# 400 W servo motor with holding brake

**Who and why**
Builders of small machines need an AC servo motor for lifting and indexing axes. It must hold the load when the power is off and report its position. Volume is 20,000 a year.

**Performance**
- 400 W: 1.3 N m continuous at 3000 rpm, 3.67 N m peak, 5000 rpm top speed
- 200 V class drive: 106 V and 2.6 A at the rated point, 7.9 A peak
- Brake holds 1.27 N m unpowered and frees at 24 V DC ±10 %, drawing at most 0.4 A; the held shaft may rock 1° each way
- 10,000 counts a turn, sent over RS-485 from a 5 V supply
- Shaft load 245 N radial at mid-length with 98 N axial either way; bearing life 10,000 h at rated speed

**Fit**
- 60 mm square face, pilot 50 h7 x 3, four M4 screws on a 70 mm circle, driven from the motor's side with a straight key
- Shaft 14 h6, 30 mm long, key 5 x 5, M5 thread in its end
- Without leads: at most 150 mm behind the face and 48 mm from axis to highest point; body within the 60 mm square on the other three sides
- At most 1.9 kg
- Flying leads with Mini Universal Mate-N-Lok plugs: 4-way motor, 2-way brake, 6-way encoder

**Environment**
- 40 °C air, mounted on an aluminium plate 130 x 120 x 12 mm
- Winding within class B, 130 °C
- IP65 except at the shaft exit and plugs
- A 30 N pull on a lead must not reach its electrical joints

**Maker**
A motor builder with its own winding and assembly. Assembly is by hand, one person to a bench with a small press. Moulds may have one side slide at most.

## Design

**What the numbers ask**

1.3 N m at 314 rad/s is 408 W, so torque and speed agree. At 2.6 A I need 0.5 N m/A. The side load acts 15 mm outside the mounting face, and the brake must hold without current. The hardest limit is the 60 mm square: the M4 screws sit in its corners and a straight key must reach them from behind, along the whole body.

So the body is a square with a flute in each corner. The flanks stand 20 mm from the axis and the screw centres 24.75 mm, which clears a 7 mm M4 head. Each flute leaves two shoulders, and the screws that hold the body together go there.

**Torque inside a 55 mm stator**

I choose eight poles and twelve teeth, four coils to a phase. With a 30 mm bore and a 38 mm stack, the rated shear at the bore is 1.3/(2π × 0.015² × 0.038) = 24 kPa.

A one-piece stator ring would save joints, but its winding needle needs a lane about 2 mm wide and 8.5 mm deep, 17 mm² of a 55 mm² slot. Wire and film leave only about 9 mm². I therefore wind twelve separate teeth and close them into a ring. Each takes 59 turns of 0.56 mm wire. That gives 1.6 Ω a phase and an estimated 0.52 N m/A warm. Hot copper loss is 3 × 2.6² × 1.6 × 1.4 = 45 W.

The teeth are M270-35A sheet, 108 to a stack. That is 26 million sheets a year, so they are interlocked in a progressive die. At 200 Hz, 0.5 mm sheet would about double the eddy-current loss, and the winding has no room for that heat. PBT end insulators and PET liners separate copper from steel.

A laser welds the ring on the outside, and the frame is shrunk over it: 55.09 mm in a 55.00 mm bore. At 120 °C the aluminium has grown 0.065 mm more than the steel, which leaves about 0.025 mm of grip. The hoop stress when cold averages 70,000 × 0.09/55 = 115 MPa. The 2.5 mm flats of the 6063-T6 frame carry more than that. Their peak stress, also at the cover's screw holes, and the hot grip at the tolerance limits have to be worked out, then tested after heat cycles.

The rotor carries two rows of eight magnets. Cogging repeats every 15°, so the second row is turned 7.5° to oppose the first. At 5000 rpm a 3.9 g magnet pulls outward with 0.0039 × 0.0131 × 524² = 14 N. Glue and a glass wrap hold it. The air gap is 0.25 mm over the wrap.

**Where the brake and the encoder go**

Putting the brake last, behind the rear bearing, would make it easy to reach. It would also put lining dust and stray flux beside the optics. I place it ahead of the rear bearing, in a die-cast housing whose end wall separates the two.

One casting for stator and brake would be 105.5 mm long. Draft of 1° takes 1.8 mm over that length, from a wall that is only 2.5 mm at the flats. An extruded frame has no draft, so the body is a sawn 63 mm extrusion between a cast flange and the cast brake housing. Both castings are turned where they locate.

The encoder reads a glass disc across a 0.2 mm gap. With the front bearing fixed, 108 mm of shaft and body would grow apart by 108 × 11.5e-6 × 80 = 0.1 mm, half the gap. With the rear bearing fixed, only 12 mm counts. So the rear outer ring is bonded in its seat and the front one floats against a 110 N wave washer. That exceeds the 98 N thrust when cold. Hot, the washer's gap opens by about 0.1 mm and costs some 10 N, so a stronger washer must be chosen and the rear bearing's life reworked.

With 2500 lines at 12.5 mm radius, the pitch is 31 µm. The disc is therefore centred by its own tracks before bonding, and two dowels locate the board that carries the detector.

**Shaft and bearings**

The bearing centres are 95.8 mm apart and the load hangs 26.2 mm outside the front one. The front 6202 carries 245 × 122/95.8 = 312 N and the rear 6001 carries 67 N. The C45 shaft sees about 20 MPa in bending at the relief beside the front bearing. The output key presses on 2 x 20 mm, so 3.67 N m gives 13 MPa.

The rear bearing is the one to watch, since thrust and preload add to 208 N. Its equivalent load is about 355 N. Against 5.1 kN that gives some 16,000 h at 3000 rpm.

**Holding with springs**

Six springs, each 6.8 N/mm compressed by 4.3 mm, give 176 N. A lining disc with two faces at 17.3 mm radius and friction 0.35 holds 2 × 0.35 × 176 × 0.0173 = 2.1 N m. At the 0.22 mm wear limit the springs still give 171 N, and 1.27 N m holds down to a friction of 0.22.

The disc slides on a square hub. Clearances at the hub, its key and the armature's notches add to about 0.6° each way.

The coil has to free the brake when hot, at 21.6 V. I estimate a pull of 340 N across the new 0.1 mm gap and 190 N across the worn one. That last margin is thin. If the test fails, the 21 mm yoke must grow for a deeper coil, and the brief's length allows it. The spring pockets also leave walls of only 0.75 mm in its rim, since the springs stay outside the coil. The sinterer has yet to say if that can be made; if not, the springs must be slimmer.

**Leads and water**

The phase cores run in one length from the cable through a moulded block in the frame's window to a ring-shaped connection board. The brake's leads meet the cable at two terminals on that block. Earth has its own lug and screw on bare aluminium. A tie anchors the power cable behind its cover's cross wall, and a crimp ring holds the encoder cable under the hood plate.

O-rings of 1 mm cord sit in 0.8 mm of room at both spigots. Gaskets seal the encoder cap and the cable cover, and a grommet seals each cable. Rubber that lies on the hot metal is FKM; the encoder grommet in the cooler hood is NBR. The covers are glass-filled PBT. The cap needs one slide, for the sloping seat of its hood, and the cable cover needs none.

**Building it by hand**

The rotor stands on its drive end in a nest. The framed stator comes down over it on a guide, since the magnets pull hard toward the bore, and the flange goes on from the front. The brake is built and gauged in the open, then slid over its key. The rear bearing is pressed on by its inner ring, followed by its circlip and the housing. The brake and earth joints and the encoder come last. The encoder hub is turned to the poles by flats that stand through the board.

Four screws, and a cut along the sealant bead in front of the hood, open the cap for encoder service. A brake change means breaking the bearing's bond, so it is a workshop job.

**Check against the brief**

- Rated and peak torque: to be tested. I estimate 1.35 and 3.82 N m with hot magnets, 4 % in hand on each.
- 106 V at the rated point: missed by estimate, about 108 V; to be measured.
- 5000 rpm: to be tested. The back-EMF is about 157 V between lines with warm magnets, and rated current needs up to 108 × 5/3 = 180 V. Cold magnets and low mains have still to be counted.
- Brake hold: met by calculation, 2.1 N m at friction 0.35. Release at the wear limit: to be tested.
- Brake current: met at 24 V, 0.36 A. At 26.4 V it is 0.39 A at 20 °C, so a colder start or a coil of low resistance can exceed 0.4 A; to be tested.
- Rocking: met when new, about 0.6° of 1° each way. Another 0.09 mm of play in the disc's bore uses up the rest, so its wear limit has to be set.
- Position: resolution met, 2500 lines x 4 = 10,000 counts; the RS-485 link is open, since its driver and the detector's 3.3 V supply are not designed yet.
- Shaft loads: met; tripled for the notch, 20 MPa is 60 of about 250 MPa fatigue strength. Bearing life: fatigue met with the 110 N washer, 16,000 h against 10,000; for about 110 °C a grease must be chosen and its life worked out.
- Face, shaft and plugs: met. Straight-key access: met.
- Size: met, 135.5 of 150 mm behind the face, 43 of 48 mm above the axis, and within the 60 mm square elsewhere.
- Mass: met, 1.7 of 1.9 kg.
- Winding temperature: to be tested. I estimate 126 °C, good to about 10 K, so the 4 K reserve proves nothing yet. The encoder board, near 103 °C, is closer still to its connector's 105 °C.
- IP65 and the 30 N lead pull: to be tested.
- Mould limits: met. Assembly: met at the benches, but the stator's laser weld and the heated frame need stations of their own, which the maker has yet to agree to.

**What I do next**

The model that follows has none of these changes yet. All three hold up its release.

1. Add the RS-485 driver, its logic and the 3.3 V supply to the encoder board. Their heat has to be worked out, since the connector has only 2 K left.
2. Wind 57 turns on each tooth, for 108 × 57/59 = 104 V. The torque estimates fall to 1.30 and 3.69 N m, with less than 1 % in hand for bearing drag and iron loss. So a longer stack, with its turns matched to 106 V, has to be worked out too; it would also cool the winding.
3. Give the brake coil more turns of the same wire: the current falls, while the ampere-turns and the pull stay. The coldest start and the coil's tolerance set the number, and its room in the yoke must be checked.

design.py (build123d, millimetres) builds the pieces and their assembly, and ends with product, the parts list, where each made piece names the folder of its shop programs. Its other words: bodies: what moves as one, the first standing still; joins: how the copies of a body hold; joints: a tree, each at 0 in the pose drawn; flexible: thin and springy; stops: copies that meet at the end of a range; springs: their two ends; cables: drawn only; order: each copy with the way it comes from, and how far; show: about six seconds of the product at work; part_of: the larger machine; in_place: wound, tied or threaded where it sits; yearly: how many are made in a year; spec: the ratings, loads, sizes and flows of such a product; drives: what moves each axis; tools: tool points with their payload. Part 1 of 2:

FILE: design.py
"""400 W AC servo motor, 60 mm frame, with holding brake, incremental encoder and flying leads."""

import math

from build123d import *


# Stations are z along the shaft: 0 at the mounting face, plus toward the shaft's end; y is up.

# Section of the body
SQUARE = 60
SHOULDER = 20  # from the axis to the flank of a corner flute
SHOULDER_R = 2
FLUTE_R = 5
SCREW_OUT, SCREW_ASIDE = 26.5, 16.5  # the body screws stand in the shoulders, in two pinwheels
TIE_SCREWS = [(-SCREW_OUT, SCREW_ASIDE), (-SCREW_ASIDE, -SCREW_OUT), (SCREW_OUT, -SCREW_ASIDE), (SCREW_ASIDE, SCREW_OUT)]
CAP_SCREWS = [(-x, y) for x, y in TIE_SCREWS]
M3_CLEAR, M25_CLEAR = 3.4, 2.9
LEAD_IN = 0.3
SHUT_OFF = 3  # lean of notches and doorways in mouldings, where the mould's halves shut on each other
FRAME_FRONT, FRAME_REAR, HOUSING_REAR, BODY_REAR = -7.5, -70.5, -113, -135.5

# Spigots of flange and brake housing, each with a groove for an O-ring 54 x 1
SPIGOT_BORE, SPIGOT_D, SPIGOT_L = 56, 55.96, 2.5
SEAL_GROOVE_D, SEAL_GROOVE_W = 54.4, 1.3
SEAL_BORE, SEAL_CORD = 54, 1

# Flange: pilot 50 h7 and four M4 clearance holes on a 70 circle, the usual 60 mm servo face
FLANGE_T, FLANGE_R, FLANGE_DRAFT, EAR_BLEND = 6.5, 4, 1.5, 0.8
PILOT_D, PILOT_H = 50, 3
MOUNT_PCD, MOUNT_D = 70, 4.5
RECESS_D, RECESS_FLOOR = 28, -3.5
POCKET_W, POCKET_DEPTH = 6.4, 2.7
CORE_DRAFT = 4
SHAFT_HOLE_D = 19
BOSS_D, BOSS_END, SEAT_FLOOR = 41, -14.8, -4.7
FLANGE_ROOM_D, FLANGE_ROOM_FLOOR = 51.6, -2.5
RIB_T = 2

# Bearings 6202 and 6001: bore, outside, width, and the inner ring's outside
FRONT_BEARING, REAR_BEARING = (15, 35, 11, 21.4), (12, 28, 8, 17.1)
FRONT_SEAT_D, REAR_SEAT_D = 35.02, 28.02  # the front outer ring floats; the rear one is bonded against its shoulder
WAVE_WASHER, WAVE_GAP = (34.5, 28, 0.5), 1  # outside, bore, thickness; its working height
FRONT_BEARING_Z = SEAT_FLOOR - WAVE_GAP - FRONT_BEARING[2]
REAR_BEARING_Z = HOUSING_REAR + 2

# Stator: twelve wound segments
TEETH = 12
STATOR_D, STATOR_BORE, STATOR_SHRINK = 55, 30, 0.09  # at 120 C the frame grows 0.065 more than the stack
STACK_FRONT, STACK_L, LAMINATION = -22, 38, 0.35  # the end turns stay 2 from the front bearing
STACK_REAR = STACK_FRONT - STACK_L
LAYERS, END_LAYERS = int(STACK_L / LAMINATION), 8  # the sheets at each end are narrower, for the insulator's skirts
TOOTH_W, SHOE_W, SHOE_TIP, SHOE_BACK, YOKE_IN = 4.4, 6.2, 15.5, 16, 24.5
LOCK_AT, LOCK_R = 27, 0.3  # rib and groove on the yoke's edges
INTERLOCKS, INTERLOCK_D, INTERLOCK_H, INTERLOCK_FIT = [(18, 0), (23, 0)], 1.4, 0.2, 0.02
FILM_T, LINER_BEND_R, LINER_LIP, LINER_FLAP = 0.25, 0.2, 1.65, 2
SEPARATOR_FROM, SEPARATOR_TO, SEPARATOR_L, SEPARATOR_T = 15.6, 25, STACK_L + 8, 0.125
INSULATOR_T, INSULATOR_H, BED_R, SKIRT_T, SKIRT_L = 0.8, 4.3, 0.6, 0.8, END_LAYERS * LAMINATION
WIRE_D, WIRE_OVER = 0.56, 0.606  # bare, and at most over grade 1 enamel
COIL_LAYERS = (13, 12, 13, 10, 7, 4)  # turns in each nested layer, counted in from the yoke
COIL_END = YOKE_IN - FILM_T - 0.05
COIL_TAILS, TAIL_HOLE = (22.8, 17.7), 0.8  # start and finish of the wire
TOOTH_ANGLES = [75 + k * 360 / TEETH for k in range(TEETH)]
RING_BOARD_D, RING_BOARD_BORE, RING_BOARD_T = 51, 31.6, 1
RING_BOARD_Z = STACK_REAR - INSULATOR_H
PHASE_PAD_R, PHASE_PAD_ANGLES, PHASE_HOLE = 23, (60, 90, 120), 1.2

# Frame
FRAME_L = FRAME_FRONT - FRAME_REAR
FRAME_LAND_D, FRAME_SPIGOT_DEPTH, FRAME_TAP_DEPTH = 54, 2.8, 9
WINDOW_Z, WINDOW_W, WINDOW_L = -65.6, 16, 4.4
EARTH_X, EARTH_Z = 11, -64
COVER_SCREW_Y, COVER_Z, COVER_TAP_DEPTH = 13.5, -54.5, 4.9

# Rotor: two rows of eight magnets, staggered against cogging
POLES, STAGGER = 8, 7.5
CORE_D, CORE_BORE, NIB_W, NIB_H = 23, 16, 1, 0.5
CORE_SHEET = 1  # thicker than the stator's, since the flux in the rotor stands still
CORE_LAYERS = round(STACK_L / CORE_SHEET)
CORE_PEG_R, CORE_PEG_H, ROW_TURN = 9.75, 0.3, 90 + STAGGER  # the rear pack is turned until its holes take the front pack's pegs
MAGNET_T, MAGNET_EDGE, MAGNET_ARC, MAGNET_L = 3.1, 3, 39.5, STACK_L / 2 - 0.2
TAPE_T, GLUE = 0.15, 0.02

# Shaft: end 14 h6 with key 5 x 5 (DIN 6885) and an M5 tap
SHAFT_D, SHAFT_END, KEY_W, KEY_L, KEYWAY_DEPTH, KEY_ANGLE = 14, 30, 5, 22.5, 3, -30
END_TAP_D, END_TAP_DEPTH = 5, 10
COLLAR_D, WAIST_D, HUB_SEAT_D, STUB_D = 19, 15.5, 14, 6
JOURNAL_FIT, CORE_FIT, SLIP_FIT, STUB_FIT, KEY_FIT = 0.01, 0.03, 0.02, 0.01, 0.02
RELIEF_W, RELIEF_DEPTH = 1.1, 0.2
CIRCLIP_T, CIRCLIP_GROOVE_W, REAR_GROOVE_D = 1, 1.1, 11.5  # DIN 471
STUB_FROM, STUB_END, STUB_TAP_DEPTH = -113.5, -117.5, 7

# Brake housing; its own z runs from its rear face
HOUSING_L, HOUSING_DRAFT = FRAME_REAR - HOUSING_REAR, 0.5
HOUSING_MOUTH_D, HOUSING_ROOM_DRAFT, HOUSING_WALL = 52.4, 1.5, 3.5
BRAKE_SEAT_D, BRAKE_SEAT_Z, REAR_BOSS_D, REAR_HOLE_D = 51.4, 10, 34, 24
REAR_PILOT_D, REAR_PILOT_H, HOLDER_SEAT_D = 49, 1.5, 44.2
CAP_TAP_DEPTH, BRAKE_RIB_W, COUNTERBORE_D, COUNTERBORE_DEPTH = 7, 5.5, 5, 2.7
FORK_GAP, FORK_T, DOWEL_BOSS_W, DOWEL_BOSS_Z = 5.2, 1.6, 5.5, 6.5

# Brake, a unit of its own, applied by springs and freed by 24 V
BRAKE_D, BRAKE_BORE, BRAKE_PCD, BRAKE_MOUNT_PCD = 51, 19, 45.5, 42
SPACER_ANGLES, BRAKE_MOUNT_ANGLES, BRAKE_SPRINGS = (90, 210, 330), (30, 150, 270), 6
PLATE_D, PLATE_BORE, PLATE_T, ARMATURE_T = 51.2, 24.5, 2.9, 2.9
DISC_D, DISC_T, LINING_BORE, DISC_RELIEF = 39, 4, 30, 0.4  # the disc runs inside the tips of the brake's screws
BRAKE_GAP = 0.1  # when new; spacers are graded for 0.08 to 0.12, and the wear limit is 0.22
SPACER_D, SPACER_BORE, SPACER_L = 4.5, 2.7, DISC_T + ARMATURE_T + BRAKE_GAP
ARMATURE_NOTCH_W = SPACER_D + 0.15
YOKE_L, COIL_IN_D, COIL_OUT_D, COIL_DEPTH, YOKE_TAP_DEPTH = 21, 29, 40, 17, 8
LEAD_PITCH = 2.8  # of the five leads that pass the frame's window
BRAKE_LEADS, BRAKE_LEAD_HOLE = [(-LEAD_PITCH, 17), (LEAD_PITCH, 17)], 2
SPRING_D, SPRING_WIRE, SPRING_COILS, SPRING_FREE, SPRING_POCKET_D, SPRING_POCKET = 3.8, 0.7, 12, 16.4, 4, 12
SPRING_FITTED = SPRING_POCKET + BRAKE_GAP
HUB_AF, HUB_D, HUB_L, HUB_PLAY, HUB_KEY_W, HUB_KEY_L, HUB_KEYWAY_DEPTH = 19, 23, 6.5, 0.08, 4, 8, 2.5
HUB_KEYWAY_W = HUB_KEY_W + 0.02
PLATE_Z = HOUSING_REAR + BRAKE_SEAT_Z
DISC_Z = PLATE_Z + PLATE_T
ARMATURE_Z = DISC_Z + DISC_T
YOKE_Z = DISC_Z + SPACER_L
HUB_Z = PLATE_Z + 0.1  # between a shoulder of the shaft and the rear bearing's inner ring

# Encoder; its own z runs rearward from the housing's rear face
HOLDER_D, HOLDER_H, HOLDER_WALL, HOLDER_FLOOR, HOLDER_HOLE = 44, 9, 1.5, 1.2, 13
HOLDER_FLOOR_R = HOLDER_FLOOR / 2  # where wall, posts and socket stand on the floor
HOLDER_BLEND_R = 0.8  # between posts and wall, and on the floor's outer edge
SIGHT_W, SIGHT_Z = 9, 6  # the gap between disc and mask is gauged through this notch
POST_PCD, POST_ANGLES, POST_D, POST_HOLE = 39, (0, 120, 240), 4.6, 2.3
DOWEL_ANGLES, DOWEL_D, DOWEL_L, DOWEL_DEPTH, DOWEL_SEAT_D, BOARD_DOWEL_HOLE = (210, 330), 2.5, 18, 6, 2.48, 2.55
DOWEL_POST_D, DOWEL_POST_HOLE = 5.4, 2.8
TRACK_R = 12.5
LED_D, LED_Z, LED_L, LED_PITCH, LED_LEADS_R = 4.7, 2, 3.5, 2.54, 18
LED_FLANGE_D, LED_FLANGE_T, LED_TAB, LED_SOCKET_D, LED_SOCKET_TOP = 5.6, 0.4, 1, 5.9, 4  # TO-46, whose flange is 5.3 to 5.84
CODE_DISC_D, CODE_DISC_BORE, CODE_DISC_T, CODE_DISC_Z, DISC_BOND = 30, 12, 1, 6, 0.3
ENCODER_HUB_D, ENCODER_FLANGE_D, DISC_SEAT_END, ENCODER_HUB_END, ENCODER_HUB_DEPTH, ENCODER_HUB_HOLE = 12, 17, 8, 14.5, 4.7, 3.2
NECK_D, NECK_AF, NECK_FLAT_L = 8.2, 7, 3.5
SHIM_D, SHIM_T = 12, 0.3  # chosen from 0.1 to 0.5, it sets the gap between disc and mask
MASK_GAP, MASK_T, DETECTOR = 0.2, 0.3, (7, 5)
BOARD_D, BOARD_T, BOARD_HOLE, BOARD_SCREW_HOLE, LEAD_D, LEAD_HOLE = 45, 1.6, 9, 2.2, 0.45, 1.4
HEADER_Y, HEADER = 17, (9.5, 6, 4.2)
LOOP_TOP, LOOP_BOTTOM, LOOP_Z = 26.5, 9, 18.2  # the cores' slack behind the header

# Gaskets: thickness as cut and as clamped
GASKET_T, GASKET_GAP = 0.6, 0.5

# Encoder cap; its own z runs from its rim
CAP_RIM = HOUSING_REAR - GASKET_GAP
CAP_L, CAP_BACK, CAP_DRAFT, CAP_INSET, CAP_WALL = 19.5, BODY_REAR - CAP_RIM, 0.7, 0.3, 2
DOME_BASE_D, DOME_TOP_D = 56, 40
CAP_ROOM_D, CAP_BAY_W = 53, 24
NOTCH_W, NOTCH_DEPTH = 6.6, 4.2
HOOD_W, HOOD_FRONT, HOOD_PEAK, HOOD_TOP, HOOD_BACK_TOP, HOOD_SLOPE = 20.6, -1, -15.2, 40.5, 35.5, 22
HOOD_PLATE_T, HOOD_CABLE_AT, HOOD_SCREW_X = 2.4, 7.9, 7.6  # the cable's place is down the slope from the peak
GLAND_D, GLAND_DEPTH, GLAND_CONE, GLAND_NOSE, GLAND_RUBBER = 10.4, 3.6, 25, 0.8, 2.6
HOOD_PILOT_D, HOOD_PILOT_DEPTH = 1.7, 6.2
CRIMP_D, CRIMP_L, CRIMP_ROOM_D, CRIMP_ROOM_DEPTH = 7.2, 3, 7.5, 6.2
ENCODER_CABLE_D = 6

# Cable cover; its own x runs along the shaft from its screws, z up from its rim
COVER_FRONT, COVER_BACK, COVER_W, COVER_H, COVER_DRAFT, COVER_WALL = 12.5, -19.8, 34, 12.5, 2, 2
COVER_SIDE_H, COVER_TOP_W, COVER_BACK_H, COVER_TOP_BACK = 9.2, 27.8, 6.1, -11.5
COVER_POCKET_W, COVER_POCKET_FLOOR = 7, 6
POWER_CABLE_D, POWER_CABLE_H, GROMMET_NECK_D = 6.6, 5, 8.8
GROMMET_D, GROMMET_L = 11.2, 2.8
CROSS_WALL_T, SEAM_WALL_X = 1.1, FRAME_REAR - COVER_Z + 1.1
CORE_D_POWER, CORE_D_SIGNAL = 1.6, 0.9
TIE_HEAD_W = 4.5
LUG_T, LOCK_WASHER_T = 0.8, 0.4

# Terminal block; its own x runs along the shaft from the window's middle, z up from the frame
BLOCK_DEPTH, BLOCK_FLANGE_T, BLOCK_LIP, BLOCK_HOLE = 3.6, 1, 0.4, 1.8
LEAD_Z = RING_BOARD_Z - RING_BOARD_T - CORE_D_POWER / 2  # the leads come down flat on the connection board
TERMINALS, PEDESTAL_D, PEDESTAL_H = [(0, -11.5), (4, -11.5)], 3.2, 4.5
TERMINAL_D, TERMINAL_DEPTH, TERMINAL_H = 1.2, 3, 5

PLUG_PITCH, PLUG_L, PLUG_BODY_L = 4.14, 23.7, 13.5  # Mini Universal Mate-N-Lok


def polar(radius, degrees):
    return radius * math.cos(math.radians(degrees)), radius * math.sin(math.radians(degrees))


def tan(degrees):
    return math.tan(math.radians(degrees))


def level(z):
    return Plane.XY.offset(z)


def profile(points, plane=Plane.XZ):
    """A closed outline; on its usual plane the points are radius and z of a turned body."""
    with BuildSketch(plane) as sketch:
        Polygon(*points, align=None)
    return sketch.sketch


def fluted(z, inset=0):
    """The body's section: a square with a flute in each corner, for the mounting screws' key."""
    across, between = SQUARE - 2 * inset, 2 * (SHOULDER - inset)
    with BuildSketch(level(z)) as sketch:
        Rectangle(across, between)
        Rectangle(between, across)
        corners = sketch.vertices()
        inner = [v for v in corners if abs(abs(v.X) - abs(v.Y)) < 0.01]
        fillet(inner, FLUTE_R + inset)
        fillet([v for v in sketch.vertices() if max(abs(v.X), abs(v.Y)) > across / 2 - 0.01], SHOULDER_R - inset)
    return sketch.sketch


def screw_pockets(z, width):
    """Round-ended pockets at the flange screws, open to the nearest side."""
    with BuildSketch(level(z)) as sketch:
        for k, (x, y) in enumerate(TIE_SCREWS):
            out = polar(3, 180 + 90 * k)
            with Locations((x + out[0], y + out[1])):
                SlotCenterToCenter(6, width, rotation=90 * k)
    return sketch.sketch


def screw_notches(z, width):
    """Corners taken out of the shoulders, round the tie screws' heads."""
    with BuildSketch(level(z)) as sketch:
        with Locations(*[(x + math.copysign(2, x), y + math.copysign(2, y)) for x, y in TIE_SCREWS]):
            RectangleRounded(width + 4, width + 4, width / 2)
    return sketch.sketch


def circles(z, diameter, places=((0, 0),)):
    with BuildSketch(level(z)) as sketch:
        with Locations(*places):
            Circle(diameter / 2)
    return sketch.sketch


def ring(z, outside, bore):
    with BuildSketch(level(z)) as sketch:
        Circle(outside / 2)
        Circle(bore / 2, mode=Mode.SUBTRACT)
    return sketch.sketch


def spigot(z, way):
    """Radius and z up the outside of a spigot that stands on the face at z."""
    r, groove = SPIGOT_D / 2, SEAL_GROOVE_D / 2
    steps = [(groove, 0), (groove, SEAL_GROOVE_W), (r, SEAL_GROOVE_W), (r, SPIGOT_L - LEAD_IN), (r - LEAD_IN, SPIGOT_L)]
    return [(radius, z + way * height) for radius, height in steps]


MOUNT_HOLES = [polar(MOUNT_PCD / 2, 45 + 90 * k) for k in range(4)]
SPACERS = [polar(BRAKE_PCD / 2, a) for a in SPACER_ANGLES]
BRAKE_SCREWS = [polar(BRAKE_MOUNT_PCD / 2, a) for a in BRAKE_MOUNT_ANGLES]
SPRING_PLACES = [polar(BRAKE_PCD / 2, k * 360 / BRAKE_SPRINGS) for k in range(BRAKE_SPRINGS)]
POSTS = [polar(POST_PCD / 2, a) for a in POST_ANGLES]
DOWELS = [polar(POST_PCD / 2, a) for a in DOWEL_ANGLES]  # symmetric about the read head
PHASE_PADS = [polar(PHASE_PAD_R, a) for a in PHASE_PAD_ANGLES]


# ---------------------------------------------------------------- body


def flange_room():
    """The cored ring between bearing boss and spigot, with its ribs left standing."""
    mouth = FRAME_FRONT - SPIGOT_L
    outer, inner = FLANGE_ROOM_D / 2, BOSS_D / 2
    with BuildPart() as room:
        revolve(profile([(inner, BOSS_END), (outer, BOSS_END), (outer, mouth),
                         (outer - (FLANGE_ROOM_FLOOR - mouth) * tan(CORE_DRAFT), FLANGE_ROOM_FLOOR),
                         (inner + (FLANGE_ROOM_FLOOR - BOSS_END) * tan(CORE_DRAFT), FLANGE_ROOM_FLOOR)]), Axis.Z)
        fillet(room.edges().group_by(Axis.Z)[-1], 1)
        with BuildSketch(level(FLANGE_ROOM_FLOOR)):
            with PolarLocations((outer + inner) / 2, 4):
                Rectangle(10, RIB_T + 0.6)
        extrude(amount=-4, taper=CORE_DRAFT, mode=Mode.SUBTRACT)
    return room.part


def flange_pockets():
    with BuildPart() as pockets:
        extrude(screw_pockets(-POCKET_DEPTH, POCKET_W), amount=POCKET_DEPTH + 1, taper=-CORE_DRAFT)
    return pockets.part


def flange_plate(stock=0):
    """The square plate, and behind it a step of the body's section that blends into the ears. stock lies on both faces until they are turned."""
    with BuildSketch(level(-FLANGE_T)) as square:
        RectangleRounded(SQUARE, SQUARE, FLANGE_R)
    with BuildPart() as plate:
        extrude(circles(-FLANGE_T, 2 * SQUARE), amount=FLANGE_T + stock)
        extrude(fluted(-FLANGE_T, 0.1), amount=FRAME_FRONT + FLANGE_T - stock, taper=CORE_DRAFT)
        fillet([e for e in plate.edges().group_by(Axis.Z)[2] if e.length < 2 * SQUARE], EAR_BLEND)
        outline = [extrude(square.sketch, amount=height, taper=draft, mode=Mode.PRIVATE) for height, draft in ((FLANGE_T + stock, FLANGE_DRAFT), (-FLANGE_T, CORE_DRAFT))]
        add(outline[0] + outline[1], mode=Mode.INTERSECT)
    return plate.part


def make_flange():
    bore, end = FRONT_SEAT_D / 2, FRAME_FRONT - SPIGOT_L
    with BuildPart() as flange:
        add(flange_plate())
        revolve(profile([(0, 0), (PILOT_D / 2, 0), (PILOT_D / 2, PILOT_H - LEAD_IN), (PILOT_D / 2 - LEAD_IN, PILOT_H), (0, PILOT_H)]), Axis.Z)
        revolve(profile([(0, FRAME_FRONT), *spigot(FRAME_FRONT, -1), (FLANGE_ROOM_D / 2 - 1, end), (FLANGE_ROOM_D / 2 - 1, BOSS_END), (0, BOSS_END)]), Axis.Z)
        add(flange_room(), mode=Mode.SUBTRACT)
        revolve(profile([(0, PILOT_H), (RECESS_D / 2 + LEAD_IN, PILOT_H), (RECESS_D / 2, PILOT_H - LEAD_IN), (RECESS_D / 2, RECESS_FLOOR),
                         (SHAFT_HOLE_D / 2, RECESS_FLOOR), (SHAFT_HOLE_D / 2, SEAT_FLOOR), (bore, SEAT_FLOOR),
                         (bore, BOSS_END + 0.5), (bore + 0.5, BOSS_END), (0, BOSS_END)]), Axis.Z, mode=Mode.SUBTRACT)
        add(flange_pockets(), mode=Mode.SUBTRACT)
        with Locations(*MOUNT_HOLES):
            CounterSinkHole(MOUNT_D / 2, MOUNT_D / 2 + 0.2, counter_sink_angle=90)
        with Locations(*TIE_SCREWS):
            Hole(M3_CLEAR / 2)
    return flange.part


def frame_bore():
    """Radius and z along the frame's bore, from its rear end."""
    mouth, seat, land, stop = SPIGOT_BORE / 2, STATOR_D / 2, FRAME_LAND_D / 2, STACK_FRONT - FRAME_REAR
    return [(mouth + LEAD_IN, 0), (mouth, LEAD_IN), (mouth, FRAME_SPIGOT_DEPTH), (seat, FRAME_SPIGOT_DEPTH + 1), (seat, stop), (land, stop + seat - land),
            (land, FRAME_L - FRAME_SPIGOT_DEPTH - 1), (mouth, FRAME_L - FRAME_SPIGOT_DEPTH), (mouth, FRAME_L - LEAD_IN), (mouth + LEAD_IN, FRAME_L)]


def make_frame():
    top = Plane((0, SQUARE / 2, -FRAME_REAR), x_dir=(1, 0, 0), z_dir=(0, 1, 0))  # its y is minus the station
    with BuildPart() as frame:
        extrude(fluted(0), amount=FRAME_L)
        revolve(profile([(0, 0), *frame_bore(), (0, FRAME_L)]), Axis.Z, mode=Mode.SUBTRACT)
        extrude(circles(0, 3, TIE_SCREWS), amount=FRAME_TAP_DEPTH, mode=Mode.SUBTRACT)
        extrude(circles(FRAME_L, 3, TIE_SCREWS), amount=-FRAME_TAP_DEPTH, mode=Mode.SUBTRACT)
        with BuildSketch(top):
            with Locations((0, -WINDOW_Z)):
                SlotOverall(WINDOW_W, WINDOW_L)
            with Locations((EARTH_X, -EARTH_Z)):
                Circle(1.5)
        extrude(amount=-8, mode=Mode.SUBTRACT)
        with BuildSketch(top):
            with Locations((COVER_SCREW_Y, -COVER_Z), (-COVER_SCREW_Y, -COVER_Z)):
                Circle(1.25)
        extrude(amount=-COVER_TAP_DEPTH, mode=Mode.SUBTRACT)
    return frame.part


def housing_room(stock=0):
    """The cored room for the brake. Left standing: the bearing boss, three ribs for its screws, a fork that clocks it by a screw's head, and the dowels' bosses."""
    mouth, seat = HOUSING_L + SPIGOT_L, BRAKE_SEAT_Z + stock
    height = seat - HOUSING_WALL
    wall = lambda z: HOUSING_MOUTH_D / 2 - (mouth - z) * tan(HOUSING_ROOM_DRAFT)
    boss = REAR_BOSS_D / 2
    with BuildPart() as room:
        revolve(profile([(0, seat), (boss, seat), (boss + height * tan(CORE_DRAFT), HOUSING_WALL),
                         (wall(HOUSING_WALL), HOUSING_WALL), (wall(mouth + 1), mouth + 1), (0, mouth + 1)]), Axis.Z)
        fillet(room.edges().group_by(Axis.Z)[0], 1)
        with BuildSketch(level(seat)):
            with PolarLocations(BRAKE_MOUNT_PCD / 2, 3, BRAKE_MOUNT_ANGLES[0]):
                Rectangle(12, BRAKE_RIB_W)
            with Locations(SPACERS[0]):
                with GridLocations(FORK_GAP + FORK_T, 0, 2, 1):
                    Rectangle(FORK_T, 13)
        extrude(amount=-height, taper=-CORE_DRAFT, mode=Mode.SUBTRACT)
        with BuildSketch(level(DOWEL_BOSS_Z)):
            with PolarLocations(BRAKE_MOUNT_PCD / 2, 2, DOWEL_ANGLES[0], 2 * (DOWEL_ANGLES[1] - DOWEL_ANGLES[0])):
                Rectangle(12, DOWEL_BOSS_W)
        extrude(amount=HOUSING_WALL - DOWEL_BOSS_Z, taper=-CORE_DRAFT, mode=Mode.SUBTRACT)
    return room.part


def make_brake_housing():
    seat, bearing_z = REAR_SEAT_D / 2, REAR_BEARING_Z - HOUSING_REAR
    pilot, recess = REAR_PILOT_D / 2, HOLDER_SEAT_D / 2
    with BuildPart() as housing:
        extrude(fluted(HOUSING_L), amount=-HOUSING_L, taper=HOUSING_DRAFT)
        revolve(profile([(0, HOUSING_L), *spigot(HOUSING_L, 1), (0, HOUSING_L + SPIGOT_L)]), Axis.Z)
        revolve(profile([(recess, 0), (pilot, 0), (pilot, LEAD_IN - REAR_PILOT_H), (pilot - LEAD_IN, -REAR_PILOT_H),
                         (recess + LEAD_IN, -REAR_PILOT_H), (recess, LEAD_IN - REAR_PILOT_H)]), Axis.Z)
        add(housing_room(), mode=Mode.SUBTRACT)
        revolve(profile([(0, 0), (REAR_HOLE_D / 2, 0), (REAR_HOLE_D / 2, bearing_z), (seat, bearing_z), (seat, BRAKE_SEAT_Z - LEAD_IN),
                         (seat + LEAD_IN, BRAKE_SEAT_Z), (BRAKE_SEAT_D / 2, BRAKE_SEAT_Z), (BRAKE_SEAT_D / 2, HOUSING_L), (0, HOUSING_L)]), Axis.Z, mode=Mode.SUBTRACT)
        extrude(circles(0, M3_CLEAR, TIE_SCREWS), amount=HOUSING_L, mode=Mode.SUBTRACT)
        extrude(circles(0, 2.5, CAP_SCREWS), amount=CAP_TAP_DEPTH, mode=Mode.SUBTRACT)
        extrude(circles(0, 2, [(-x, y) for x, y in POSTS]), amount=HOUSING_WALL + 1, mode=Mode.SUBTRACT)
        extrude(circles(0, DOWEL_SEAT_D, DOWELS), amount=DOWEL_BOSS_Z, mode=Mode.SUBTRACT)
        extrude(circles(0, M25_CLEAR, BRAKE_SCREWS), amount=BRAKE_SEAT_Z, mode=Mode.SUBTRACT)
        extrude(circles(COUNTERBORE_DEPTH, COUNTERBORE_D, BRAKE_SCREWS), amount=-COUNTERBORE_DEPTH - REAR_PILOT_H, mode=Mode.SUBTRACT)
    return housing.part


# ---------------------------------------------------------------- encoder cap and cable cover

HOOD_NORMAL = Vector(0, *polar(1, HOOD_SLOPE))
HOOD_DOWNHILL = Vector(0, -HOOD_NORMAL.Z, HOOD_NORMAL.Y)
HOOD_SEAT = Plane(Vector(0, HOOD_TOP, HOOD_PEAK) + HOOD_DOWNHILL * HOOD_CABLE_AT - HOOD_NORMAL * HOOD_PLATE_T, x_dir=(1, 0, 0), z_dir=HOOD_NORMAL)
GLAND_TOP = GLAND_NOSE - 0.5  # the nose presses 0.5 into the grommet
ENCODER_JACKET_DEPTH = GLAND_TOP + GLAND_RUBBER + CRIMP_L
HOOD_SCREWS = [(HOOD_SCREW_X, 0), (-HOOD_SCREW_X, 0)]


def hood():
    """The whole hood, before its plate is parted from it."""
    eaves = HOOD_TOP - (HOOD_FRONT - HOOD_PEAK) * tan(HOOD_SLOPE)
    side = [(10, HOOD_FRONT), (eaves, HOOD_FRONT), (HOOD_TOP, HOOD_PEAK), (HOOD_BACK_TOP, CAP_BACK), (10, CAP_BACK)]
    front, back = HOOD_W / 2, HOOD_W / 2 + CAP_BACK * tan(CAP_DRAFT)
    with BuildPart() as body:
        extrude(profile(side, Plane.YZ), amount=HOOD_W, both=True)
        extrude(profile([(front, 0), (-front, 0), (-back, CAP_BACK), (back, CAP_BACK)]), amount=2 * HOOD_TOP, both=True, mode=Mode.INTERSECT)
    return body.part


def cap_room():
    """All that the cap's core forms: the room, the notches for the tie screws' heads, and the screw holes."""
    depth, back = CAP_L - CAP_WALL, CAP_BACK + CAP_WALL
    across = SQUARE - 2 * (CAP_INSET + CAP_WALL)
    with BuildPart() as room:
        with BuildSketch():
            Circle(CAP_ROOM_D / 2)
            RectangleRounded(across, CAP_BAY_W, 1.5)
            RectangleRounded(CAP_BAY_W, across, 1.5)
        extrude(amount=-depth, taper=CAP_DRAFT)
        revolve(profile([(0, -depth), (CAP_ROOM_D / 2 - 1, -depth), (DOME_TOP_D / 2 - 0.5, back), (0, back)]), Axis.Z)
        with BuildSketch(level(-depth)):
            with Locations((0, 20)):
                RectangleRounded(HOOD_W - 2 * CAP_WALL, 14, 1)
        extrude(amount=back + depth, taper=CAP_DRAFT)
        with BuildSketch():  # four ribs centre the cap on the housing's pilot
            with PolarLocations(REAR_PILOT_D / 2 + 0.1 + 2, 4, 45):
                Rectangle(4, 1.1)
        extrude(amount=back, taper=-0.5, mode=Mode.SUBTRACT)
        extrude(screw_notches(0, NOTCH_W), amount=-NOTCH_DEPTH, taper=SHUT_OFF)
        extrude(circles(-NOTCH_DEPTH, 3.8, [(0.98 * x, 0.98 * y) for x, y in TIE_SCREWS]), amount=NOTCH_DEPTH - depth, taper=CAP_DRAFT)
        extrude(circles(0, M25_CLEAR + 0.3, CAP_SCREWS), amount=-CAP_L, taper=0.5)
    return room.part


def hood_room():
    """All that the cap's slide forms from above: the conical gland, the way down from it, and pockets that thin the hood."""
    throat = GLAND_D / 2 - GLAND_DEPTH * tan(GLAND_CONE)
    floor = HOOD_SEAT.offset(-GLAND_DEPTH)
    with BuildPart() as room:
        with BuildSketch(HOOD_SEAT):
            Circle(GLAND_D / 2)
        extrude(amount=-GLAND_DEPTH, taper=GLAND_CONE)
        for drop, radius in ((0, throat), (7, throat - 0.15)):
            with BuildSketch(Plane(floor.origin - Vector(0, drop, 0), floor.x_dir, floor.z_dir)):
                Circle(radius)
        loft()
        with BuildSketch(Plane.XZ.offset(-HOOD_TOP)):
            with Locations((0, HOOD_PEAK - 1)):
                RectangleRounded(HOOD_W - 4.6, 2.4, 0.6)
            with Locations(*[(way * 7, HOOD_FRONT - 3.7) for way in (1, -1)]):
                RectangleRounded(2.6, 3.8, 0.6)
        extrude(amount=HOOD_TOP - SQUARE / 2, taper=1)
        with BuildSketch(Plane.XZ.offset(-HOOD_TOP)):  # shallower, since the screws lean toward them
            with Locations(*[(way * 6.5, HOOD_PEAK + 0.6) for way in (1, -1)]):
                RectangleRounded(3, 4.4, 0.6)
        extrude(amount=HOOD_TOP - SQUARE / 2 - 2, taper=1)
    return room.part


def moulded_cap():
    with BuildPart() as cap:
        extrude(fluted(0, CAP_INSET), amount=-CAP_L, taper=CAP_DRAFT)
        fillet(cap.edges().group_by(Axis.Z)[0], 0.6)
        revolve(profile([(0, -CAP_L), (DOME_BASE_D / 2, -CAP_L), (DOME_TOP_D / 2, CAP_BACK), (0, CAP_BACK)]), Axis.Z)
        add(split(hood(), HOOD_SEAT, Keep.BOTTOM, mode=Mode.PRIVATE))
        add(cap_room(), mode=Mode.SUBTRACT)
        add(hood_room(), mode=Mode.SUBTRACT)
    return cap.part


def make_encoder_cap():
    with BuildPart() as cap:
        add(moulded_cap())
        with BuildSketch(HOOD_SEAT):
            with Locations(*HOOD_SCREWS):
                Circle(HOOD_PILOT_D / 2)
        extrude(amount=-HOOD_PILOT_DEPTH, mode=Mode.SUBTRACT)
        with BuildSketch(HOOD_SEAT):
            Circle(CRIMP_ROOM_D / 2)
        extrude(amount=-CRIMP_ROOM_DEPTH, mode=Mode.SUBTRACT)
        with Locations(HOOD_SEAT.offset(-CRIMP_ROOM_DEPTH)):  # the drill's point
            Cone(0, CRIMP_ROOM_D / 2, CRIMP_ROOM_D / 2 * tan(31), align=(Align.CENTER, Align.CENTER, Align.MAX), mode=Mode.SUBTRACT)
    return cap.part


def make_hood_plate():
    """The hood above its seat; its nose squeezes the grommet round the encoder cable."""
    downhill = HOOD_CABLE_AT - (HOOD_FRONT - HOOD_PEAK) / HOOD_NORMAL.Y
    back_slope = HOOD_SLOPE + math.degrees(math.atan2(HOOD_TOP - HOOD_BACK_TOP, HOOD_PEAK - CAP_BACK))
    side = [(downhill - HOOD_PLATE_T * tan(HOOD_SLOPE), 0), (HOOD_CABLE_AT + HOOD_PLATE_T / tan(back_slope), 0), (HOOD_CABLE_AT, HOOD_PLATE_T), (downhill, HOOD_PLATE_T)]
    with BuildPart() as plate:
        extrude(profile(side, Plane.YZ), amount=HOOD_W, both=True)
        with BuildSketch():
            Rectangle(HOOD_W - 0.2, 30)
        extrude(amount=HOOD_PLATE_T, taper=2, mode=Mode.INTERSECT)
        extrude(circles(0, GLAND_D - 0.3), amount=-GLAND_NOSE, taper=GLAND_CONE)
        extrude(circles(-GLAND_NOSE, ENCODER_CABLE_D + 0.3), amount=HOOD_PLATE_T + GLAND_NOSE, taper=-5, mode=Mode.SUBTRACT)
        extrude(circles(0, 2.4, HOOD_SCREWS), amount=HOOD_PLATE_T, taper=-1, mode=Mode.SUBTRACT)
    return plate.part


def make_encoder_grommet():
    with BuildPart() as grommet:
        extrude(circles(0, GLAND_D - 2 * GLAND_TOP * tan(GLAND_CONE)), amount=-GLAND_RUBBER, taper=GLAND_CONE)
        extrude(circles(0, ENCODER_CABLE_D), amount=-GLAND_RUBBER, mode=Mode.SUBTRACT)
    return grommet.part


def make_crimp_ring():
    """Crimped into the encoder cable's jacket below the grommet. It can't pass the hood plate, so a pull on the lead goes into the hood's screws."""
    with BuildPart() as crimp:
        extrude(ring(0, CRIMP_D, ENCODER_CABLE_D), amount=-CRIMP_L)
    return crimp.part


def cover_skin(wall=0):
    """The cover's outside, or with a wall the room in it."""
    front, back, half, top = COVER_FRONT - wall, COVER_BACK + wall, COVER_W / 2 - wall, COVER_H - wall
    shift = 0.4 * wall
    eaves = half - (COVER_SIDE_H - shift) * tan(COVER_DRAFT)
    ridge, hip = COVER_TOP_W / 2 - shift, COVER_TOP_BACK + shift
    with BuildPart() as skin:
        with BuildSketch():
            with Locations(((front + back) / 2, 0)):
                RectangleRounded(front - back, 2 * half, 0.8)
        extrude(amount=top, taper=COVER_DRAFT)
        for way in (1, -1):
            run, rise = eaves - ridge, top - COVER_SIDE_H + shift
            split(bisect_by=Plane((0, way * ridge, top), z_dir=(0, way * rise, run)), keep=Keep.BOTTOM)
        split(bisect_by=Plane((hip, 0, top), z_dir=(COVER_BACK_H - shift - top, 0, hip - back)), keep=Keep.BOTTOM)
    return skin.part


COVER_SCREWS = [(0, COVER_SCREW_Y), (0, -COVER_SCREW_Y)]
GROMMET_BACK = COVER_FRONT - COVER_WALL - GROMMET_L


def cover_pockets(z, width):
    with BuildSketch(level(z)) as sketch:
        with Locations((0, COVER_SCREW_Y + 3), (0, -COVER_SCREW_Y - 3)):
            SlotCenterToCenter(6, width, rotation=90)
    return sketch.sketch


def arch(plane, diameter):
    """A round-topped doorway about the power cable; its leaning sides run into the round."""
    side, rise = polar(diameter / 2, SHUT_OFF)
    height = POWER_CABLE_H + rise
    foot = side + height * tan(SHUT_OFF)
    with BuildSketch(plane) as sketch:
        with BuildLine():
            Polyline((side, height), (foot, 0), (-foot, 0), (-side, height))
            ThreePointArc((-side, height), (0, POWER_CABLE_H + diameter / 2), (side, height))
        make_face()
    return sketch.sketch


def cover_room():
    """All that the cover's core forms."""
    with BuildPart() as room:
        add(cover_skin(COVER_WALL))
        extrude(cover_pockets(0, COVER_POCKET_W + 2.2), amount=COVER_H, taper=-1, mode=Mode.SUBTRACT)
        with BuildSketch():  # one cross wall backs the grommet; the other presses the gasket between the window and the frame's seam
            with Locations((GROMMET_BACK - 0.7, 0), (SEAM_WALL_X, 0)):
                Rectangle(CROSS_WALL_T, COVER_W)
        extrude(amount=COVER_H, taper=-0.6, mode=Mode.SUBTRACT)
        extrude(arch(Plane.YZ.offset(GROMMET_BACK - 2), POWER_CABLE_D + 0.4), amount=3, dir=(1, 0, 0))
        extrude(arch(Plane.YZ.offset(COVER_FRONT - COVER_WALL - 1), GROMMET_NECK_D - 0.4), amount=COVER_WALL + 2, dir=(1, 0, 0))
        extrude(circles(0, M25_CLEAR + 0.1, COVER_SCREWS), amount=COVER_POCKET_FLOOR, taper=0.6)
    return room.part


def make_cable_cover():
    with BuildPart() as cover:
        add(cover_skin())
        fillet([e for e in cover.edges() if e.bounding_box().min.Z > 1 and e.length > 5], 0.5)
        add(cover_room(), mode=Mode.SUBTRACT)
        extrude(cover_pockets(COVER_POCKET_FLOOR, COVER_POCKET_W - 0.2), amount=COVER_H, taper=-1, mode=Mode.SUBTRACT)
    return cover.part


def make_power_grommet():
    """Its z runs along the cable; the collar is trapped behind the cover's front wall, and the neck is squeezed in it."""
    cable, length = [(0, POWER_CABLE_H)], COVER_FRONT - GROMMET_BACK
    with BuildPart() as grommet:
        extrude(arch(level(0), GROMMET_D), amount=GROMMET_L - 0.3, dir=(0, 0, 1))
        extrude(arch(level(0), GROMMET_NECK_D), amount=length - 0.2, dir=(0, 0, 1))
        extrude(circles(0, GROMMET_NECK_D - 0.4, cable), amount=length + 0.5)
        extrude(circles(0, POWER_CABLE_D, cable), amount=length + 0.5, mode=Mode.SUBTRACT)
    return grommet.part


def make_cover_gasket():
    with BuildPart() as gasket:
        with BuildSketch() as outline:
            with Locations(((COVER_FRONT + COVER_BACK) / 2, 0)):
                RectangleRounded(COVER_FRONT - COVER_BACK + 0.4, COVER_W + 0.4, 1)
            with Locations(((SEAM_WALL_X + 1 - 5) / 2, 0)):
                RectangleRounded(-5 - SEAM_WALL_X - 1, COVER_W - 5.6, 1, mode=Mode.SUBTRACT)
            with Locations((-0.5, 0)):
                RectangleRounded(12, 16, 1, mode=Mode.SUBTRACT)
            with Locations(*COVER_SCREWS):
                Circle(1.5, mode=Mode.SUBTRACT)
        extrude(amount=GASKET_T)
    return gasket.part


def make_terminal_block():
    """Lines the frame's window and holds the five leads apart and clear of the housing's spigot; one oblong pedestal carries the brake's two terminals."""
    holes = [(LEAD_Z - WINDOW_Z, k * LEAD_PITCH) for k in range(-2, 3)]
    (first, row), (second, _) = TERMINALS
    with BuildPart() as block:
        with BuildSketch():
            SlotOverall(WINDOW_W - 0.1, WINDOW_L - 0.1, rotation=90)
        extrude(amount=-BLOCK_DEPTH, taper=0.5)
        with BuildSketch():
            with Locations((0, (row + WINDOW_W / 2 - PEDESTAL_D / 2 - BLOCK_LIP) / 2)):
                SlotOverall(WINDOW_W / 2 - row + PEDESTAL_D / 2 + BLOCK_LIP, WINDOW_L + 2 * BLOCK_LIP, rotation=90)
            with Locations(((first + second) / 2, row)):
                SlotCenterToCenter(second - first, PEDESTAL_D + BLOCK_LIP)
        extrude(amount=BLOCK_FLANGE_T)
        with BuildSketch():
            with Locations(((first + second) / 2, row)):
                SlotCenterToCenter(second - first, PEDESTAL_D)
        extrude(amount=PEDESTAL_H, taper=1)
        extrude(circles(-BLOCK_DEPTH, BLOCK_HOLE, holes), amount=BLOCK_DEPTH + BLOCK_FLANGE_T, taper=-0.6, mode=Mode.SUBTRACT)
        extrude(circles(PEDESTAL_H, TERMINAL_D - 0.05, TERMINALS), amount=-TERMINAL_DEPTH, mode=Mode.SUBTRACT)
    return block.part


def make_terminal():
    """A turret pin; its knurled shank points to -z."""
    with BuildPart() as pin:
        extrude(circles(0.2 - TERMINAL_DEPTH, TERMINAL_D), amount=TERMINAL_DEPTH - 0.2 + TERMINAL_H)
        for z in (0, TERMINAL_H - 0.3):
            extrude(circles(z, TERMINAL_D + 0.8), amount=0.3)
    return pin.part


def make_cap_gasket():
    with BuildPart() as gasket:
        with BuildSketch():
            add(fluted(0, CAP_INSET))
            add(screw_notches(0, NOTCH_W - 0.4), mode=Mode.SUBTRACT)
            Circle(REAR_PILOT_D / 2 + 0.2, mode=Mode.SUBTRACT)
            with Locations(*CAP_SCREWS):
                Circle(1.5, mode=Mode.SUBTRACT)
        extrude(amount=GASKET_T)
    return gasket.part


def make_sealant_bead():
    """Silicone laid along the joint in front of the hood."""
    with BuildPart() as bead:
        with BuildSketch():
            SlotOverall(33, 3.4)
        extrude(amount=1)
        fillet(bead.edges().group_by(Axis.Z)[-1], 0.9)
    return bead.part


# ---------------------------------------------------------------- stator


def slot_line(off=0, lip=(SHOE_W - TOOTH_W) / 2):
    """Round the slot on the tooth's +y side, from the shoe to the slot's middle, this far off the steel."""
    root, flare = TOOTH_W / 2 + off, math.degrees(math.atan2(SHOE_BACK - SHOE_TIP, (SHOE_W - TOOTH_W) / 2))
    heel, yoke = SHOE_BACK + off * tan(45 - flare / 2), YOKE_IN - off
    return [(heel - lip * tan(flare), root + lip), (heel, root), (yoke, root), (yoke, yoke * tan(180 / TEETH))]


def interlock(places, thickness, height):
    """Half-sheared pegs on a sheet, and the pits under them; each peg is a press fit in the next sheet's pit."""
    return (extrude(circles(thickness, INTERLOCK_D + INTERLOCK_FIT, places), amount=height, mode=Mode.PRIVATE),
            extrude(circles(0, INTERLOCK_D, places), amount=height, mode=Mode.PRIVATE))


def tooth_outline(inset):
    """One tooth with its share of the yoke, along x; the rib keeps it level with the next one, whose groove takes it."""
    outer, half, slot = (STATOR_D + STATOR_SHRINK) / 2, 180 / TEETH, slot_line(-inset)
    shoe = slot[0][1]
    nose = math.sqrt(STATOR_BORE ** 2 / 4 - shoe ** 2)
    side = [(nose, shoe), *slot, polar(outer, half)]
    with BuildSketch() as outline:
        with BuildLine():
            Polyline(*side)
            ThreePointArc(polar(outer, half), (outer, 0), polar(outer, -half))
            Polyline(*[(x, -y) for x, y in side])
            ThreePointArc((nose, shoe), (STATOR_BORE / 2, 0), (nose, -shoe))
        make_face()
        fillet([v for v in outline.vertices() if abs(v.X - YOKE_IN - inset) < 0.01 and abs(v.Y) < TOOTH_W], FILM_T + LINER_BEND_R)
        with Locations(polar(LOCK_AT, -half)):
            Circle(LOCK_R)
        with Locations(polar(LOCK_AT, half)):
            Circle(LOCK_R + 0.02, mode=Mode.SUBTRACT)
    return outline.sketch


def make_stator_lamination(inset=0):
    pegs, pits = interlock(INTERLOCKS, LAMINATION, INTERLOCK_H)
    with BuildPart() as lamination:
        extrude(tooth_outline(inset), amount=LAMINATION)
        add(pegs)
        add(pits, mode=Mode.SUBTRACT)
    return lamination.part


def make_end_lamination():
    """Cut back round the slots, so that the insulator's skirts lie flush with the rest of the stack."""
    return make_stator_lamination(SKIRT_T + 0.02)


def make_insulator():
    """Covers one end of a segment. The wire runs over a rounded bed between two walls; skirts reach into both slots, under the liners."""
    inner, outer, bed = SHOE_BACK + FILM_T, YOKE_IN - FILM_T, TOOTH_W + 2 * FILM_T
    edge = YOKE_IN * tan(180 / TEETH) - 0.15
    face, back = ([*line[:-1], (line[-1][0], edge)] for line in (slot_line(), slot_line(-SKIRT_T)))
    with BuildPart() as insulator:
        with BuildSketch(Plane.YZ.offset(inner - 0.5)) as section:
            Rectangle(bed, INSULATOR_T, align=(Align.CENTER, Align.MIN))
            fillet(section.vertices().group_by(Axis.Y)[-1], BED_R)
        extrude(amount=outer - inner + 1)
        with BuildSketch():
            with Locations((inner - 0.55, 0)):
                Rectangle(1.1, 7.2)
        extrude(amount=3.2, taper=1)
        with BuildSketch():
            with Locations((outer + 0.6, 0)):
                Rectangle(1.2, 2 * edge)
        extrude(amount=INSULATOR_H, taper=1)
        with BuildSketch() as skirts:
            Polygon(*reversed(back), *face, align=None)
            fillet([v for v in skirts.vertices() if v.X > outer and v.Y < TOOTH_W], FILM_T + LINER_BEND_R)
            mirror(about=Plane.XZ)
        extrude(amount=SKIRT_L - 0.05, dir=(0, 0, -1))
        extrude(circles(0, INTERLOCK_D + 0.3, INTERLOCKS), amount=INTERLOCK_H + 0.05, mode=Mode.SUBTRACT)
    return insulator.part


def liner_line(off, folded=True):
    """The slot's line with a lip past the shoe, and a flap that turns in along the separator."""
    half, apart = 180 / TEETH, SEPARATOR_T / 2 + 0.01 + off
    *line, (yoke, middle) = slot_line(off, LINER_LIP - off * tan(20))
    if not folded:
        return [*line, (yoke, middle + LINER_FLAP - 2 * FILM_T - LINER_BEND_R)]
    corner = Vector(yoke, middle - apart / math.cos(math.radians(half)))
    end = corner - Vector(*polar(LINER_FLAP - off / tan(45 - half / 2), half))
    return [*line, (corner.X, corner.Y), (end.X, end.Y)]


def make_slot_liner(folded=True):
    """A trough of film that laps each skirt by its whole length; its flap is folded in after winding. Turned end for end it fits the tooth's other side."""
    outside, inside = liner_line(0, folded), liner_line(FILM_T, folded)
    with BuildPart() as liner:
        with BuildSketch(level(-STACK_L / 2)) as section:
            Polygon(*outside, *reversed(inside), align=None)
            for line, radius in ((outside, FILM_T + LINER_BEND_R), (inside, LINER_BEND_R)):
                fillet([v for v in section.vertices() if any(math.dist((v.X, v.Y), p) < 0.01 for p in line[1:-1])], radius)
        extrude(amount=STACK_L)
    return liner.part


def make_phase_separator():
    """Film between the two coils of a slot, end turns included."""
    with BuildPart() as separator:
        with BuildSketch():
            RectangleRounded(SEPARATOR_L, SEPARATOR_TO - SEPARATOR_FROM, 1)
        extrude(amount=SEPARATOR_T)
    return separator.part

def make_coil():
    """59 turns give 1.6 ohm a phase, and 0.52 N m/A with the magnets at 115 C. The layers cross at the front end, away from the connection board.
    Start and finish reach back through the connection board."""
    width, length = TOOTH_W + 2 * FILM_T + 0.02, STACK_L + 2 * INSULATOR_T
    with BuildPart() as coil:
        for k, turns in enumerate(COIL_LAYERS[2:], 2):  # the first three layers are one step
            build, span = WIRE_OVER * (1 + k * math.sin(math.radians(60))), WIRE_OVER * (turns + k % 2 / 2)
            with BuildSketch(Plane.YZ.offset(COIL_END)):
                RectangleRounded(width + 2 * build, length + 2 * build, build + BED_R)
                RectangleRounded(width, length, BED_R, mode=Mode.SUBTRACT)
            extrude(amount=-span)
        extrude(circles(-length / 2 - 1, WIRE_D, [(x, 0) for x in COIL_TAILS]), amount=INSULATOR_T + 1 - INSULATOR_H - RING_BOARD_T - 0.2)
    return coil.part


def make_connection_board():
    """Joins four coils in series for each phase, and the three phases in star."""
    with BuildPart() as board:
        with BuildSketch():
            Circle(RING_BOARD_D / 2)
            Circle(RING_BOARD_BORE / 2, mode=Mode.SUBTRACT)
            with Locations(*[polar(r, a) for r in COIL_TAILS for a in TOOTH_ANGLES]):
                Circle(TAIL_HOLE / 2, mode=Mode.SUBTRACT)
            with Locations(*PHASE_PADS):
                Circle(PHASE_HOLE / 2, mode=Mode.SUBTRACT)
        extrude(amount=RING_BOARD_T)
    return board.part


def make_earth_lug():
    with BuildPart() as lug:
        with BuildSketch():
            Circle(2.7)
            with Locations((4, 0)):
                Rectangle(8, 2.6)
            Circle(1.6, mode=Mode.SUBTRACT)
        extrude(amount=LUG_T)
        with BuildSketch(Plane.YZ.offset(4)):
            with Locations((0, 1.4)):
                Circle(1.4)
        extrude(amount=4.5)
        with BuildSketch(Plane.YZ.offset(5)):
            with Locations((0, 1.4)):
                Circle(0.85)
        extrude(amount=3.5, mode=Mode.SUBTRACT)
    return lug.part


# ---------------------------------------------------------------- rotor

# The shaft's steps from its end: diameter, and the station where it stops
SHAFT_STEPS = [(SHAFT_D, 0), (FRONT_BEARING[0] + JOURNAL_FIT, FRONT_BEARING_Z), (COLLAR_D, STACK_FRONT), (CORE_BORE + CORE_FIT, STACK_REAR),
               (WAIST_D, HUB_Z + HUB_L), (HUB_SEAT_D - SLIP_FIT, PLATE_Z), (REAR_BEARING[0] + JOURNAL_FIT, STUB_FROM), (STUB_D - STUB_FIT, STUB_END)]
TURNED_ONLY = (COLLAR_D, CORE_BORE + CORE_FIT, WAIST_D)  # the rotor's seat has a straight knurl, whose crests bite into the two packs
# Reliefs at shoulders, and the circlip groove: floor diameter, rear station, width
SHAFT_GROOVES = [(FRONT_BEARING[0] - 2 * RELIEF_DEPTH, FRONT_BEARING_Z, RELIEF_W), (CORE_BORE - 2 * RELIEF_DEPTH, STACK_FRONT - RELIEF_W, RELIEF_W),
                 (HUB_SEAT_D - 2 * RELIEF_DEPTH, HUB_Z + HUB_L - RELIEF_W, RELIEF_W),
                 (REAR_BEARING[0] - 2 * RELIEF_DEPTH, PLATE_Z - RELIEF_W, RELIEF_W), (REAR_GROOVE_D, REAR_BEARING_Z - CIRCLIP_GROOVE_W, CIRCLIP_GROOVE_W)]
HUB_KEY_Z = PLATE_Z + 0.8 + HUB_KEY_L / 2


def shaft_outline(stock=0):
    """Radius and station along the shaft; each seat has a lead-in. stock lies on the seats until they are ground."""
    end, front, collar, core, waist, hub, rear, stub = [d / 2 + stock * (d not in TURNED_ONLY) for d, _ in SHAFT_STEPS]
    z, c = [station for _, station in SHAFT_STEPS], LEAD_IN
    return [(end - 0.5, SHAFT_END), (end, SHAFT_END - 0.5), (end, z[0]), (front, z[0] - 1), (front, z[1]), (collar, z[1]), (collar, z[2]),
            (core, z[2]), (core, z[3]), (waist, z[3] - 1.5), (waist, z[4]), (hub, z[4]), (hub, z[5] + c), (hub - c, z[5]),
            (rear, z[5]), (rear, z[6] + c), (rear - c, z[6]), (stub, z[6]), (stub, z[7] + c), (stub - c, z[7])]


def key_outline(x, width, length, z):
    with BuildSketch(Plane.YZ.offset(x)) as sketch:
        with Locations((0, z)):
            SlotOverall(length, width, rotation=90)
    return sketch.sketch


def make_shaft():
    with BuildPart() as shaft:
        revolve(profile([(0, SHAFT_END), *shaft_outline(), (0, STUB_END)]), Axis.Z)
        for d, z, width in SHAFT_GROOVES:
            extrude(ring(z, COLLAR_D + 1, d), amount=width, mode=Mode.SUBTRACT)
        extrude(key_outline(SHAFT_D / 2 - KEYWAY_DEPTH, KEY_W - KEY_FIT, 2 * KEY_L, SHAFT_END), amount=KEY_W, mode=Mode.SUBTRACT)
        extrude(key_outline(HUB_SEAT_D / 2 - HUB_KEYWAY_DEPTH, HUB_KEY_W - KEY_FIT, HUB_KEY_L, HUB_KEY_Z), amount=HUB_KEY_W, mode=Mode.SUBTRACT)
        for z, way, d, depth in ((SHAFT_END, -1, END_TAP_D, END_TAP_DEPTH), (STUB_END, 1, 3, STUB_TAP_DEPTH)):
            core, floor = 0.42 * d, depth + 0.4 * d
            revolve(profile([(r, z + way * h) for r, h in [(0, 0), (d / 2 + 0.3, 0), (d / 2, 0.5), (d / 2, depth), (core, depth), (core, floor), (0, floor + 0.6 * core)]]), Axis.Z, mode=Mode.SUBTRACT)
    return shaft.part


def make_key():
    """DIN 6885 form AB: one end round, the other square with the shaft's end."""
    with BuildPart() as key:
        extrude(key_outline(0, KEY_W, 2 * KEY_L, 0), amount=KEY_W)
        split(bisect_by=Plane.XY, keep=Keep.BOTTOM)
        chamfer(key.faces().sort_by(Axis.X)[-1].edges(), LEAD_IN)
    return key.part


def make_hub_key():
    with BuildPart() as key:
        extrude(key_outline(0, HUB_KEY_W, HUB_KEY_L, 0), amount=HUB_KEY_W)
    return key.part


def make_rotor_lamination():
    """Two pegs lock it to the next sheet, so that the nibs, which space the magnets, stay in line. Its z points rearward."""
    pegs, pits = interlock([polar(CORE_PEG_R, a) for a in (0, 180)], CORE_SHEET, CORE_PEG_H)
    with BuildPart() as lamination:
        with BuildSketch():
            Circle(CORE_D / 2)
            with PolarLocations(CORE_D / 2, POLES, 180 / POLES):
                Rectangle(2 * NIB_H, NIB_W)
            Circle(CORE_BORE / 2, mode=Mode.SUBTRACT)
            with PolarLocations(CORE_PEG_R, 2, ROW_TURN):
                Circle(INTERLOCK_D / 2 + 0.05, mode=Mode.SUBTRACT)
        extrude(amount=CORE_SHEET)
        add(pegs)
        add(pits, mode=Mode.SUBTRACT)
    return lamination.part


def make_magnet():
    seat, half = CORE_D / 2 + GLUE, MAGNET_ARC / 2
    with BuildPart() as magnet:
        with BuildSketch():
            with BuildLine():
                ThreePointArc(polar(seat, -half), (seat, 0), polar(seat, half))
                Line(polar(seat, half), polar(seat + MAGNET_EDGE, half))
                ThreePointArc(polar(seat + MAGNET_EDGE, half), (seat + MAGNET_T, 0), polar(seat + MAGNET_EDGE, -half))
                Line(polar(seat + MAGNET_EDGE, -half), polar(seat, -half))
            make_face()
        extrude(amount=MAGNET_L)
    return magnet.part


def make_magnet_wrap():
    """Glass tape, wound on wet and cured; its resin beds on the magnets' crowns."""
    crown, magnet = CORE_D + 2 * MAGNET_T, make_magnet()
    with BuildPart() as wrap:
        extrude(ring(0, crown + 2 * TAPE_T, crown - 0.6), amount=STACK_L)
        for row in (0, 1):
            with Locations((0, 0, (1 - row) * STACK_L / 2 + (STACK_L / 2 - MAGNET_L) / 2)):
                with PolarLocations(0, POLES, row * STAGGER):
                    add(magnet, mode=Mode.SUBTRACT)
    return wrap.part


def make_inner_ring(bore, outside, width, race):
    """A ball bearing's inner ring, with its raceway."""
    with BuildPart() as part:
        extrude(ring(0, race, bore), amount=width)
        chamfer(part.edges().filter_by(GeomType.CIRCLE).sort_by(SortBy.RADIUS)[:2], LEAD_IN)
        with Locations((0, 0, width / 2)):
            Torus(race / 2 + 1.1, 1.53, mode=Mode.SUBTRACT)
    return part.part


def make_outer_ring(bore, outside, width, race):
    # The outer ring, seals and row of balls as one body
    with BuildPart() as part:
        extrude(ring(0, outside, race + 0.5), amount=width)
        chamfer(part.edges().filter_by(GeomType.CIRCLE).sort_by(SortBy.RADIUS)[-2:], LEAD_IN)
        for z, way in ((0, 1), (width, -1)):  # the seals lie below the faces
            extrude(ring(z, outside - 5, race), amount=way * 0.3, mode=Mode.SUBTRACT)
        with Locations((0, 0, width / 2)):
            Torus(race / 2 + 1.1, 1.5)
    return part.part


def make_wave_washer():
    # Three waves, 2 high when free and 110 N when fitted, more than the rated thrust; drawn only 0.3 higher than its gap
    (outside, bore, thick), steps = WAVE_WASHER, 36
    rise = (WAVE_GAP + 0.3 - thick) / 2
    with BuildPart() as washer:
        for half in (0, steps // 2):
            for k in range(half, half + steps // 2 + 1):
                a = 360 * k / steps
                with BuildSketch(Plane((*polar((outside + bore) / 4, a), rise * math.cos(math.radians(3 * a))), x_dir=(*polar(1, a), 0), z_dir=(*polar(1, a + 90), 0))):
                    Rectangle((outside - bore) / 2, thick)
            loft()
    return washer.part


def make_circlip(groove, width):
    with BuildPart() as clip:
        with BuildSketch():
            with Locations((0.3, 0)):
                Circle(groove / 2 + width - 0.3)
            with Locations((-groove / 2 - 1.4, 0)):
                RectangleRounded(3.6, 7.4, 1.2)
            Circle(groove / 2, mode=Mode.SUBTRACT)
            with Locations((-groove / 2, 0)):
                Rectangle(8, 1, mode=Mode.SUBTRACT)
            with Locations((-groove / 2 - 1.5, 2), (-groove / 2 - 1.5, -2)):
                Circle(0.85, mode=Mode.SUBTRACT)
        extrude(amount=CIRCLIP_T)
    return clip.part


def make_o_ring():
    with BuildPart() as seal:
        Torus((SEAL_BORE + SEAL_CORD) / 2, SEAL_CORD / 2)
    return seal.part


# ---------------------------------------------------------------- brake


def hub_outline(z, play=0):
    with BuildSketch(level(z)) as sketch:
        Rectangle(HUB_AF + play, HUB_AF + play, rotation=45)
        Circle((HUB_D + 2 * play) / 2, mode=Mode.INTERSECT)
    return sketch.sketch


def make_brake_hub():
    top = HUB_SEAT_D / 2 - HUB_KEYWAY_DEPTH + HUB_KEY_W + 0.2
    with BuildPart() as hub:
        extrude(hub_outline(LEAD_IN), amount=HUB_L - 2 * LEAD_IN)
        for z, way in ((LEAD_IN, -1), (HUB_L - LEAD_IN, 1)):  # chamfers with a land, so that the punches have no feather edge
            extrude(hub_outline(z, -0.3), amount=way * LEAD_IN, taper=45)
        extrude(circles(0, HUB_SEAT_D), amount=HUB_L, mode=Mode.SUBTRACT)
        with BuildSketch():
            with Locations((top / 2, 0)):
                Rectangle(top, HUB_KEYWAY_W)
        extrude(amount=HUB_L, mode=Mode.SUBTRACT)
    return hub.part
